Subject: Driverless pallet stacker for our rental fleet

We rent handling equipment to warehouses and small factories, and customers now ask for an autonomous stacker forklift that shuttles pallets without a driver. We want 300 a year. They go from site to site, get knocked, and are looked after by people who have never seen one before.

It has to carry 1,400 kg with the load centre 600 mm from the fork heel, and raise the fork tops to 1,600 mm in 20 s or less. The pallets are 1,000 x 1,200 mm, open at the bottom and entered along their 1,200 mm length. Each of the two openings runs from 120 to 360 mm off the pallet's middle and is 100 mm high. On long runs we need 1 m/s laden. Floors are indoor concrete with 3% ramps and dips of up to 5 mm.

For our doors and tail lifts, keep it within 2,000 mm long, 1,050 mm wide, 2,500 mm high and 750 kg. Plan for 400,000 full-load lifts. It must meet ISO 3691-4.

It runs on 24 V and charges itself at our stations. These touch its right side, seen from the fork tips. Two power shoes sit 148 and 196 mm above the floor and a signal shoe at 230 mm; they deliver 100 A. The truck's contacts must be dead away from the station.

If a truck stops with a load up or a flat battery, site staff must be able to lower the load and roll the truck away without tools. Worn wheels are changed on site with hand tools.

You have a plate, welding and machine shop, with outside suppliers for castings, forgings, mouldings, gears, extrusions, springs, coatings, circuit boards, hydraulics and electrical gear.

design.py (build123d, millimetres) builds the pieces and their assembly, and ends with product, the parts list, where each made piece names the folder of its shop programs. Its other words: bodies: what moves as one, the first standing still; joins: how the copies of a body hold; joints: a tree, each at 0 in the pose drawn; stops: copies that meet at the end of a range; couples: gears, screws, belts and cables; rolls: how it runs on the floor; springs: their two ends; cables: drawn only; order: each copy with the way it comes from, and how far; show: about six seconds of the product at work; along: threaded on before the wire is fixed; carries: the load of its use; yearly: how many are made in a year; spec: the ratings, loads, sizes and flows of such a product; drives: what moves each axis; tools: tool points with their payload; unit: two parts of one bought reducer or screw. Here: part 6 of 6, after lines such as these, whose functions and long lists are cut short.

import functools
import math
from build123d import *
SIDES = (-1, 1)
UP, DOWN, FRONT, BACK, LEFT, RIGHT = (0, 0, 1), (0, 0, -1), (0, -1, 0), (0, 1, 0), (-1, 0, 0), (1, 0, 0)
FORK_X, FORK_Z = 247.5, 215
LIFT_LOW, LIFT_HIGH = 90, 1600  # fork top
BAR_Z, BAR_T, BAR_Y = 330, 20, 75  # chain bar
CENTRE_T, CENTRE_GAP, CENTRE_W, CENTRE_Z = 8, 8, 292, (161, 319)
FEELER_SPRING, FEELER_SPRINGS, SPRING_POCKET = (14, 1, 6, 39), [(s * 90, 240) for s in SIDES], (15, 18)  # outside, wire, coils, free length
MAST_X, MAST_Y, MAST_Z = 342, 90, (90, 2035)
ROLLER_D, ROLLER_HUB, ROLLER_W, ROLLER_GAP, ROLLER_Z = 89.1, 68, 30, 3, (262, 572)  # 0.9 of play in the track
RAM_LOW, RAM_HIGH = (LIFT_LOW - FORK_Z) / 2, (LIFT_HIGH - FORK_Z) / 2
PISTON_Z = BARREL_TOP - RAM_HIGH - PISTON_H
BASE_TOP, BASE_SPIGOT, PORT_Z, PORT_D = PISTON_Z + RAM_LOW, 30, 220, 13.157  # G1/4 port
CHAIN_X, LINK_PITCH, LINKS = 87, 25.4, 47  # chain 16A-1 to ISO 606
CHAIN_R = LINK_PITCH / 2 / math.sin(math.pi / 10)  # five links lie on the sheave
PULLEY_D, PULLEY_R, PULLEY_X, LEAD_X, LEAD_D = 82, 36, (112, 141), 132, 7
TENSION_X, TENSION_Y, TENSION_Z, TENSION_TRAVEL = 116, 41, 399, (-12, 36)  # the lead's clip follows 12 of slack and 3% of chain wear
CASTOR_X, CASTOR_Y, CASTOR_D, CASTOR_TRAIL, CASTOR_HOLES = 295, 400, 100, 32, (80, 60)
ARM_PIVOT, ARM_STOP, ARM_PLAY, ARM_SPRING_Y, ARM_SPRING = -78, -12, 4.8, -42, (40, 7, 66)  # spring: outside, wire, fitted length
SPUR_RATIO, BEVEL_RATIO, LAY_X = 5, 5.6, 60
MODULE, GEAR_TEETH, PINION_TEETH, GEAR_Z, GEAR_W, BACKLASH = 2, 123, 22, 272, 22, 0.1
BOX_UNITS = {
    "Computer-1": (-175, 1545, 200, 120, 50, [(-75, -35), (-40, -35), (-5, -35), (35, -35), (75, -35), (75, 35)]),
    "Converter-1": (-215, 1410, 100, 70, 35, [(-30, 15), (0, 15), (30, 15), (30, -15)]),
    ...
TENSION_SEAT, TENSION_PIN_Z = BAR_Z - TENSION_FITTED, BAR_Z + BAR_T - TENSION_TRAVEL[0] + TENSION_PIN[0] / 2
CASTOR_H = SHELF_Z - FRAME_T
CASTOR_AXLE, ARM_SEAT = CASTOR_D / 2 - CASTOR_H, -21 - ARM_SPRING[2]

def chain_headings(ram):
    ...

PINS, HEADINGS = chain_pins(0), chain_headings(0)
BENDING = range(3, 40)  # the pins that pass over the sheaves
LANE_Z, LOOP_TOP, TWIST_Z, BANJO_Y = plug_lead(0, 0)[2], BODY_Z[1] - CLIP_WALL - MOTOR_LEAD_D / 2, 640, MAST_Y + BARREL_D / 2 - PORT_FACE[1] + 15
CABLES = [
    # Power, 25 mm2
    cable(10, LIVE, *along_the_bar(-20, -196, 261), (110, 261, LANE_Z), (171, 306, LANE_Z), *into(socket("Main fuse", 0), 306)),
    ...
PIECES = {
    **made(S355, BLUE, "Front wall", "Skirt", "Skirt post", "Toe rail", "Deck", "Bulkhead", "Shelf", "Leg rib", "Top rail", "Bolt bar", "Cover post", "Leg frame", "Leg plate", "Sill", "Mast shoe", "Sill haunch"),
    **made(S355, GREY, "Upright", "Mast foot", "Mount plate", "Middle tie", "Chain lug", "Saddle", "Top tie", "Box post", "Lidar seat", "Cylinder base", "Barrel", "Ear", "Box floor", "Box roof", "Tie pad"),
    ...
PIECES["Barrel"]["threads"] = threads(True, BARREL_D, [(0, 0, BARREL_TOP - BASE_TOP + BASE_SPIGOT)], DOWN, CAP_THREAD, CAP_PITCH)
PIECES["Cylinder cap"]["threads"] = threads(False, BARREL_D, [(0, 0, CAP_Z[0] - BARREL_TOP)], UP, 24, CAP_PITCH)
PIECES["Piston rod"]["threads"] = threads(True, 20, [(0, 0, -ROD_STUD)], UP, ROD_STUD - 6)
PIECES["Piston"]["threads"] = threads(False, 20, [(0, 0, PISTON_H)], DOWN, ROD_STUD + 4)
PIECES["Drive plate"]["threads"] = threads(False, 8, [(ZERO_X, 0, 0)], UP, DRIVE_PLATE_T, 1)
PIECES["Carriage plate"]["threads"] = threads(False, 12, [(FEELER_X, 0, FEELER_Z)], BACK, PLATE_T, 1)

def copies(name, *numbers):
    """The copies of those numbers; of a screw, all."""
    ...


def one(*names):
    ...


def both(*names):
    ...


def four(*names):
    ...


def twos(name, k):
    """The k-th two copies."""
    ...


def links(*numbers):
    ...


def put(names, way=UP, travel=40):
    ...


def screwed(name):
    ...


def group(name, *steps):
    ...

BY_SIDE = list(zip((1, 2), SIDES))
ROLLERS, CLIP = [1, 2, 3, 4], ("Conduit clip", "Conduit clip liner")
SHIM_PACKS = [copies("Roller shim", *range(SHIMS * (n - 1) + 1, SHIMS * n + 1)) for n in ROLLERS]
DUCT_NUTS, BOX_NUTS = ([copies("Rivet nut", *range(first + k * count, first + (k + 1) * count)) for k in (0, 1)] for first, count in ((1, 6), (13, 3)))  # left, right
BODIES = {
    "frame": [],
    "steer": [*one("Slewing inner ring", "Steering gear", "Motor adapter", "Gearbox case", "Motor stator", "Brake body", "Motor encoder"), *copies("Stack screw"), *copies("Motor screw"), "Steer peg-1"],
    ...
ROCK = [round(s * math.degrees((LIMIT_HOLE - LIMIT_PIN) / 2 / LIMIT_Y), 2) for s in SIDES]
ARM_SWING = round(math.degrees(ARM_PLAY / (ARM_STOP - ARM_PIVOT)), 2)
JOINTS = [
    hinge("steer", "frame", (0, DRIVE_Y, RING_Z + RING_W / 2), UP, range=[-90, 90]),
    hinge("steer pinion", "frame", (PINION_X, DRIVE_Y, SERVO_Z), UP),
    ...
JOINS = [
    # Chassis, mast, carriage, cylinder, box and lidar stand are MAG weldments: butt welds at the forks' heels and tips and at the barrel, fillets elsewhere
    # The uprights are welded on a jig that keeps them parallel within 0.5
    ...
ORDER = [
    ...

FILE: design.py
    *screwed("Lid screw"),
    *[group(f"anchor {n}", put([f"Chain anchor-{n}"]), put([f"Anchor lock nut-{n + 4}"], DOWN, 70)) for n in (1, 2)],
    *[put([f"@anchor {n}"], UP, 100) for n in (1, 2)],
    put(twos("Anchor nut", 1), DOWN, 35),
    put(twos("Anchor lock nut", 1), DOWN, 20),
    put(one("Foot beam")),
    *screwed("Beam screw"),
    put(one("Draw wire encoder")),
    {"put": copies("Encoder screw"), "path": [[0, 0, 80], [0, -200, 0]]},
    group("piston", put(one("Piston")), put(one("Guide band"), DOWN, 35), put(one("Piston seal"), DOWN, 20), put(one("Piston rod"))),
    group("cap", put(one("Cylinder cap")), put(one("Rod bush"), UP, 30), put(one("Wiper"), UP, 10), put(one("Breather"), UP, 10)),
    group("cylinder", put(one("Cylinder base")), put(one("Barrel")), put(["@piston"], UP, 800), put(["@cap"], UP, 200), put(one("Port seal"), BACK, 10), put(one("Burst valve"), BACK, 20)),
    {"put": ["@cylinder"], "path": [[0, 0, 16], [0, -200, 0]]},
    put(one("Clamp bolt"), FRONT, 140),
    put(both("Clamp nut"), BACK, 20),
    put(one("Tie clip", "Tie clip liner"), FRONT),
    put(one("Tie pad"), FRONT),
    *screwed("Tie clip screw"),
    *screwed("Top tie screw"),
    *[step for n, post, way in ((1, "Mast", RIGHT), (2, "Wall", FRONT)) for step in (put(one(f"{post} clip post"), way, 10), put([f"Hose clip-{n}", f"Hose clip liner-{n}"], way))],
    *screwed("Hose clip screw"),
    group("eye", put(one("Centre plate")), put(one("Pallet camera"), BACK), *screwed("Eye screw")),
    *[group(f"roller {k}", put([f"Mast roller-{k}", f"Mast roller inner ring-{k}", f"Side roller-{k}"]), *[put([shim], (-SIDES[(k - 1) // 2], 0, 0), 20) for shim in pack]) for k, pack in zip(ROLLERS, SHIM_PACKS)],
    group("tensioner", put(one("Tension rod")), put(one("Lead spring"), UP, 170)),
    *[group(f"fork {n}", put([f"Fork-{n}"]), put([f"Fork tip-{n}"], FRONT)) for n in (1, 2)],
    *[group(f"conduit {n}", put([f"Conduit-{n}"]), *[put([f"{name}-{k}" for name in CLIP], FRONT, 730) for k in range(3 * n - 2, 3 * n + 1)]) for n in (1, 2)],
    group(
        "carriage",
        put(one("Carriage plate")),
        put(four("Fork rib"), FRONT),
        put(both("Heel strap"), UP, 220),
        put(["@fork 1"], UP, 220),
        put(["@fork 2"], UP, 220),
        put(both("Cheek"), BACK),
        put(one("Chain bar"), BACK, 130),
        put(both("Stay", "Heel gusset"), BACK, 70),
        put(both("Heel bridge"), BACK, 130),
        put(one("Guard")),
        *[{"put": [f"@roller {k}"], "path": [[18 * SIDES[(k - 1) // 2], 0, 0], [0, 100, 0]]} for k in ROLLERS],
        *screwed("Hub screw"),
        put(one("Pallet switch"), BACK),
        put(one("Pallet switch nut"), BACK, 20),
        put(four("Centre spacer"), BACK),
        put(both("Centre spring"), FRONT),
        put(["@eye"], FRONT, 50),
        *screwed("Centre screw"),
        *[put([name], (-s, 0, 0)) for n, s in BY_SIDE for name in (f"@conduit {n}", f"Tip sensor-{n}")],
        *screwed("Clip screw"),
        *screwed("Tip screw"),
        put(both("Bar grommet"), UP, 25),
        put(one("Junction box")),
        *screwed("Junction screw"),
        put(["@tensioner"], DOWN, 90),
        put(one("Tension pin"), BACK, 20),
        put(one("Tension clip", "Tension clip liner"), BACK),
        *screwed("Tension screw"),
        put(one("Wire eye"), DOWN, 15),
        put(twos("Chain anchor", 2), UP, 100),
        put(twos("Anchor nut", 2), DOWN, 65),
        put(twos("Anchor lock nut", 2), DOWN, 50),
    ),
    put(["@carriage"], UP, 1900),
    *[put([f"End stop washer-{n}"], (-s, 0, 0), 10) for n, s in BY_SIDE],
    *screwed("End stop screw"),
    *[group(f"sheave {n}", put([f"Sheave-{n}"]), *[put([f"Needle outer ring-{k}", f"Needle inner ring-{k}"], (s, 0, 0), 45) for k in (2 * n - 1, 2 * n)]) for n, s in BY_SIDE],
    group(
        "crosshead",
        put(one("Crosshead")),
        *[put([name], (s, 0, 0), 95) for n, s in BY_SIDE for name in (f"@sheave {n}", f"Sheave washer-{n}", f"Sheave circlip-{n}")],
        put(one("Cable pulley"), RIGHT, 50),
        put(one("Pulley washer"), RIGHT, 20),
        put(one("Lead keeper"), RIGHT),
        *screwed("Keeper screw"),
        put(one("Sheave guard"), DOWN),
        *screwed("Sheave guard screw"),
    ),
    put(["@crosshead"], UP, 70),
    *screwed("Crosshead screw"),
    {"put": links(*range(LINKS)), "in_place": "threaded"},
    *[put([f"Ear-{n}"], (s, 0, 0)) for n, s in BY_SIDE],
    *screwed("Ear screw"),
    put(both("Overhead sensor"), BACK),
    *screwed("Overhead screw"),
    group("stand", put(one("Lidar post")), put(one("Lidar flange"), DOWN), put(one("Lidar table")), put(["Post grommet-1"], FRONT, 10), put(["Post grommet-2"], BACK, 10), put(one("Lidar base", "Lidar window", "Lidar hat")), *screwed("Lidar screw")),
    put(one("Nut bar"), RIGHT, 420),
    put(one("Lidar seat")),
    *screwed("Seat screw"),
    put(["@stand"]),
    *screwed("Stand screw"),
    group("tray", put(one("Box tray")), put(four("Standoff"), FRONT, 15), put(list(BOX_UNITS), BACK), *screwed("Tray screw"), put(one("Stop board"), BACK), *screwed("Board screw")),
    group("box", put(one("Box shell")), put(one("Box floor"), DOWN), put(one("Box roof")), put(four("Reflector"), FRONT), put(BOX_NUTS[0], LEFT, 12), put(BOX_NUTS[1], RIGHT, 12), put(["@tray"], BACK, 170), *screwed("Face screw"), put(["Wall grommet-3"], FRONT, 12)),
    put(["@box"], BACK),
    *screwed("Box screw"),
    *[put([f"Stop button-{n}", f"Stop button head-{n}"], (s, 0, 0), 50) for n, s in BY_SIDE],
    *[put([f"Stop button nut-{n}"], (-s, 0, 0), 45) for n, s in BY_SIDE],
    *[put([f"Beacon base-{n}", f"Beacon lens-{n}"], UP, 20) for n in (1, 2)],
    put(both("Beacon nut"), DOWN, 15),
    put(both("Aerial"), UP, 20),
    put(both("Aerial nut"), DOWN, 15),
    put(one("Camera plug", "Gland", "Camera bracket"), DOWN, 20),
    put(["Fine nut-2", "Gland nut-1"], UP, 15),
    *screwed("Bracket screw"),
    put(one("Safety camera"), BACK),
    *screwed("Camera screw"),
    group(
        "door",
        put(one("Box door")),
        put(one("Display"), BACK),
        *screwed("Display screw"),
        put(four("Display nut"), FRONT, 10),
        put(one("Reset button", "Pendant socket"), BACK, 50),
        put(one("Reset button nut", "Pendant socket nut"), FRONT, 45),
    ),
    put(["@door"], BACK, 60),
    *screwed("Door screw"),
    {"put": both("Cable tie"), "in_place": "tied"},

    put(one("Power pack"), BACK, 330),
    {"put": copies("Pack screw"), "path": [[0, 0, 400], [0, 330, 0]]},
    put(one("Battery", "Main switch"), BACK, 380),
    *screwed("Battery screw"),
    *screwed("Stay screw"),
    put(both("Battery plug"), UP, 12),
    group("skirt", put(one("Skirt")), put(one("Contact edge", "Edge carrier"), BACK, 150), put(four("Edge nut"), FRONT, 15)),
    put(["@skirt"], BACK, 160),
    *screwed("Skirt screw"),
    group("hood", put(one("Hood")), put(four("Clinch nut"), FRONT, 10)),
    put(["@hood"], BACK, 180),
    *screwed("Hood screw"),
    put(one("Service door"), BACK),
    put(four("Thumb screw"), BACK, 12),
    group("cover", put(one("Top cover")), put(one("Start button"), UP, 50), put(one("Start button nut"), DOWN, 45)),
    put(["@cover"], UP, 110),
    {"put": copies("Thick washer", 5, 6, 7, 8), "path": [[0, 0, 70], [0, 330, 0]]},
    {"put": copies("Cover screw"), "path": [[0, 0, 70], [0, 330, 0]]},
]


# The ram's travel for one radian of each wheel that turns with it
ROLLING = {"sheave 1": -CHAIN_R, "sheave 2": -CHAIN_R, "cable pulley": -PULLEY_R, **{f"mast roller {n}": (-1) ** n * ROLLER_D / 4 for n in ROLLERS}}


def hoist(start, end, seconds):
    count, steps = math.ceil(abs(end - start) / LINK_PITCH * 2), []
    for k in range(1, count + 1):
        ram = start + (end - start) * k / count
        now = chain_headings(ram)
        bends = {f"link {i}": round(now[i] - now[i - 1] - HEADINGS[i] + HEADINGS[i - 1], 3) for i in BENDING}
        turns = {name: round(math.degrees(ram / radius), 1) for name, radius in ROLLING.items()}
        steps.append({"move": {"ram": round(ram, 2), **bends, **turns}, "seconds": round(seconds / count, 3), "steady": True})
    return steps


SHOW = [
    *hoist(0, RAM_LOW, 0.3),
    {"move": {"traction": 566}, "seconds": 0.9},
    {"move": {"traction": 570, "pallet plate": CENTRE_GAP}, "seconds": 0.1},
    *hoist(RAM_LOW, RAM_HIGH, 2),
    *hoist(RAM_HIGH, 0, 1.5),
    {"move": {"traction": 566, "pallet plate": 0}, "seconds": 0.1},
    {"move": {"traction": 0}, "seconds": 0.9},
    {"move": {"steer": 90}, "seconds": 0.7},
    {"move": {"steer": 0}, "seconds": 0.5},
]

product = {
    "name": "Autonomous stacker forklift 1.4 t",
    "yearly": 300,
    "pieces": PIECES,
    "bodies": BODIES,
    "joins": JOINS,
    "joints": JOINTS,
    "stops": [
        {"joint": "ram", "at": RAM_LOW, "between": ["Piston-1", "Cylinder base-1"]},
        {"joint": "ram", "at": RAM_HIGH, "between": ["Piston-1", "Cylinder cap-1"]},
        *[{"joint": f"bogie {n}", "at": angle, "between": [f"Bogie link-{2 * n}", f"Limit pin-{2 * n}"]} for n in (1, 2) for angle in ROCK],
        *[{"joint": f"castor arm {n}", "at": angle, "between": [f"Castor arm-{n}", f"Castor fork-{n}"]} for n in (1, 2) for angle in (0, ARM_SWING)],
        {"joint": "pallet plate", "at": 0, "between": ["Centre spacer-1", "Carriage plate-1"]},
        {"joint": "pallet plate", "at": CENTRE_GAP, "between": ["Centre plate-1", "Carriage plate-1"]},
        *[{"joint": "lead tensioner", "at": end, "between": [piece, "Chain bar-1"]} for end, piece in zip(TENSION_TRAVEL, one("Tension pin", "Tension rod"))],
    ],
    "springs": [
        *[{"copy": f"Castor spring-{n}", "from": [f"castor swivel {n}", [s * CASTOR_X, CASTOR_Y + ARM_SPRING_Y, CASTOR_H + ARM_SEAT + ARM_SPRING[2]]], "to": [f"castor arm {n}", [s * CASTOR_X, CASTOR_Y + ARM_SPRING_Y, CASTOR_H + ARM_SEAT]]} for n, s in BY_SIDE],
        *[{"copy": f"Centre spring-{n}", "from": ["carriage", [x, SPRING_POCKET[1], z]], "to": ["pallet plate", [x, -CENTRE_GAP, z]]} for n, (x, z) in zip((1, 2), FEELER_SPRINGS)],
        {"copy": "Lead spring-1", "from": ["carriage", [TENSION_X, TENSION_Y, BAR_Z]], "to": ["lead tensioner", [TENSION_X, TENSION_Y, TENSION_SEAT]]},
    ],
    "couples": [
        {"follows": "lift", "drive": "ram", "ratio": 2, "cable": True},
        {"follows": "steer pinion", "drive": "steer", "ratio": -GEAR_TEETH / PINION_TEETH, "between": ["Pinion-1", "Steering gear-1"]},
        {"follows": "lay shaft", "drive": "traction", "ratio": BEVEL_RATIO, "between": ["Gearbox lay shaft-1", "Gearbox output-1"], "unit": True},
        {"follows": "rotor", "drive": "lay shaft", "ratio": -SPUR_RATIO, "between": ["Gearbox input-1", "Gearbox lay shaft-1"], "unit": True},
    ],
    "rolls": {
        "along": FRONT,
        "wheels": [["traction", "Drive wheel-1"], *[[f"load roller {n}", f"Load wheel-{n}"] for n in ROLLERS], *[[f"castor wheel {n}", f"Castor wheel-{n}"] for n in (1, 2)]],
        "driven_by": "traction",
    },
    # Traction: 5 N m x 28 x 0.9 pulls 1090 N, and the laden truck needs 1000 on a slope of 3%; the brake stops it from 1 m/s in 0.55 m.
    # Steering: 1.27 N m x 223.6 x 0.9; turning the wheel on the spot takes 80.
    # Lift: 160 bar on the 55 bore, 180 at the relief valve; load, carriage and ram take 126, and 135 with friction. Laden at full height it stands to 8 degrees sideways, so it travels with its forks low.
    "drives": [
        {"joint": "traction", "by": ["Motor stator-1", "Motor rotor-1"], "rated": 125, "peak": 300, "speed": 640, "brake": True},
        {"joint": "steer", "by": ["Servo case-1", "Servo output-1"], "rated": 255, "peak": 600, "speed": 80},
        {"joint": "ram", "by": ["Barrel-1", "Piston rod-1"], "rated": 38000, "peak": 42800, "speed": 50, "brake": True},
    ],
    "tools": [{"on": "Carriage plate-1", "at": [0, -600, FORK_Z], "payload_kg": 1400}],
    "carries": [{"on": both("Fork"), "newtons": 13730}],
    # Rails, all from the battery (24 V, 180 Ah). Its main switch, which is turned and locked from outside, cuts them all; the two charge bars feed it at 100 A by the other plug.
    #   power, 24 V, 200 A peak: plug, main fuse, contactors 1 and 2 in series, then traction drive, power pack and fuse block; 25 mm2 red, return black.
    #     Contactor 1 closes first and fills the drives' capacitors through the resistor (1.1 A); contactor 2 bridges it a second later.
    #     The pump (150 A, 15 s a lift) runs only at creeping speed.
    #   steering, 24 V, 30 A, and valves, 24 V, 5 A: the fuse block, red leads
    #   control, 24 V, 10 A: the battery's fused outlet through the control relay, whose coil (0.1 A) the start button switches, to the
    #     body terminal; from there to the vehicle controller, the drives' logic, and by the red trunk to the converter
    #   logic, 24 V, 8 A, isolated: converter to computer, radio switch and stop board, which feeds the safety controller and its sensors
    # Battery: its CAN lead (grey, by the supply plug's auxiliary contacts) gives the vehicle controller charge, current, temperature and a warning before
    #   any cut-off. The charge bars are dead until that controller, with the truck at rest and the charger's 24 V on the pilot bar (grey), has the battery
    #   close its charge relay. It has it opened, and waits for zero current, before it drives off; the battery opens it too when the messages stop.
    # Traction motor (80 A, 200 A peak): traction drive, three orange single cores of 16 mm2. Its brake (1 A) and encoder: the drive's brake output and encoder input, grey.
    # Steering servo (22 A, 60 A peak): steering drive, orange 3 x 2.5 mm2; its encoder, grey; zero switch, black. The steering drive has
    #   plus from the fuse block (4 mm2), return and CAN from the traction drive (black, 4 mm2 and a pair), and CAN from the vehicle controller (grey).
    # Pump motor (150 A): the pack's own relay, on the power rail. That relay and the lowering valve (2 A): vehicle controller, on the valve rail.
    #   It reads the draw-wire encoder and the pressure sensor: it weighs the load, refuses an overload, and stops lowering when the chains go slack.
    #   The blue trunk is its Ethernet to the radio switch.
    # Stop: both buttons lie in two test-pulsed channels (yellow leads, by the stop board) of the safety controller. Each of its two outputs holds one
    #   relay on the stop board, and each relay, by the purple trunk, one contactor and one safe-torque-off input of both drives (yellow leads).
    #   The brake's current passes both relays in series. Each relay's break contact reports back through its contactor's mirror contact;
    #   the controller starts again only when both have reported open and the reset button has been pressed.
    # Corner scanners, contact edge, height switch and the safety encoders of travel, steering and height (yellow) are wired through the body
    #   terminal and the white trunk to the safety controller.
    #   It picks the scanners' fields by speed and steering angle, and allows 0.3 m/s at most forks first or with the forks raised.
    #   The height is absolute, so it is known at a restart. Forks count as raised above 300, and whenever the two channels differ, the lead is silent,
    #   the wire reads under 85 (it has snapped), or the height switch doesn't answer as the chain bar passes it at 510.
    #   Each scanner sees across the rear and, through the slot in the wall's side, along its flank, 73 above the floor. Where the fields are muted for docking
    #   the contact edge guards alone: the truck then backs straight at 0.3 m/s at most, and its rear corners move at 0.15 in a turn.
    #   The right scanner's flank field stays on in every turn, as the charging plate stands outside the edge.
    # Carriage (white hybrid lead, from junction box to splitter): its screened quad takes the pallet camera's Ethernet on to the computer (blue); its six cores
    #   take the supply, both tip sensors and the pallet switch's two channels on to the safety controller (yellow).
    # Recovery: a hold-to-run pendant in the door's socket (yellow, safety controller) drives, steers and lowers at creeping speed. Without power, the service door
    #   gives the pack's hand lowering valve, the steering servo's hand knob and the brake's release lever, whose switch (in the yellow encoder lead) bars a start until the brake is on again.
    #   The main switch must be off before that door is opened, as the steering motor spins its knob at up to 2980 rpm.
    # Lidar: data to the computer, supply from the safety controller. Overhead sensors, reset button and sounder: safety controller. Beacons: stop board.
    # Safety camera (black, by the plug) and display: computer. Aerials: radio switch.
    "cables": CABLES,
    "order": ORDER,
    "show": SHOW,
    "spec": {
        "grams": 680000,
        "size": [None, 1700, 2230],
        "volts": 24,
        "work": [{"drive": "ram", "by": "fluid", "out": "lift", "travel": LIFT_HIGH - LIFT_LOW, "newtons": 13730, "rated": 38000}],
        "loads": [{"in": "Barrel-1", "bar": 180}],
        "flows": [{"of": "oil", "bar": 160, "in": [26, BANJO_Y, PORT_Z], "out": [0, MAST_Y, PISTON_Z - 10], "bore": 6}],
    },
}
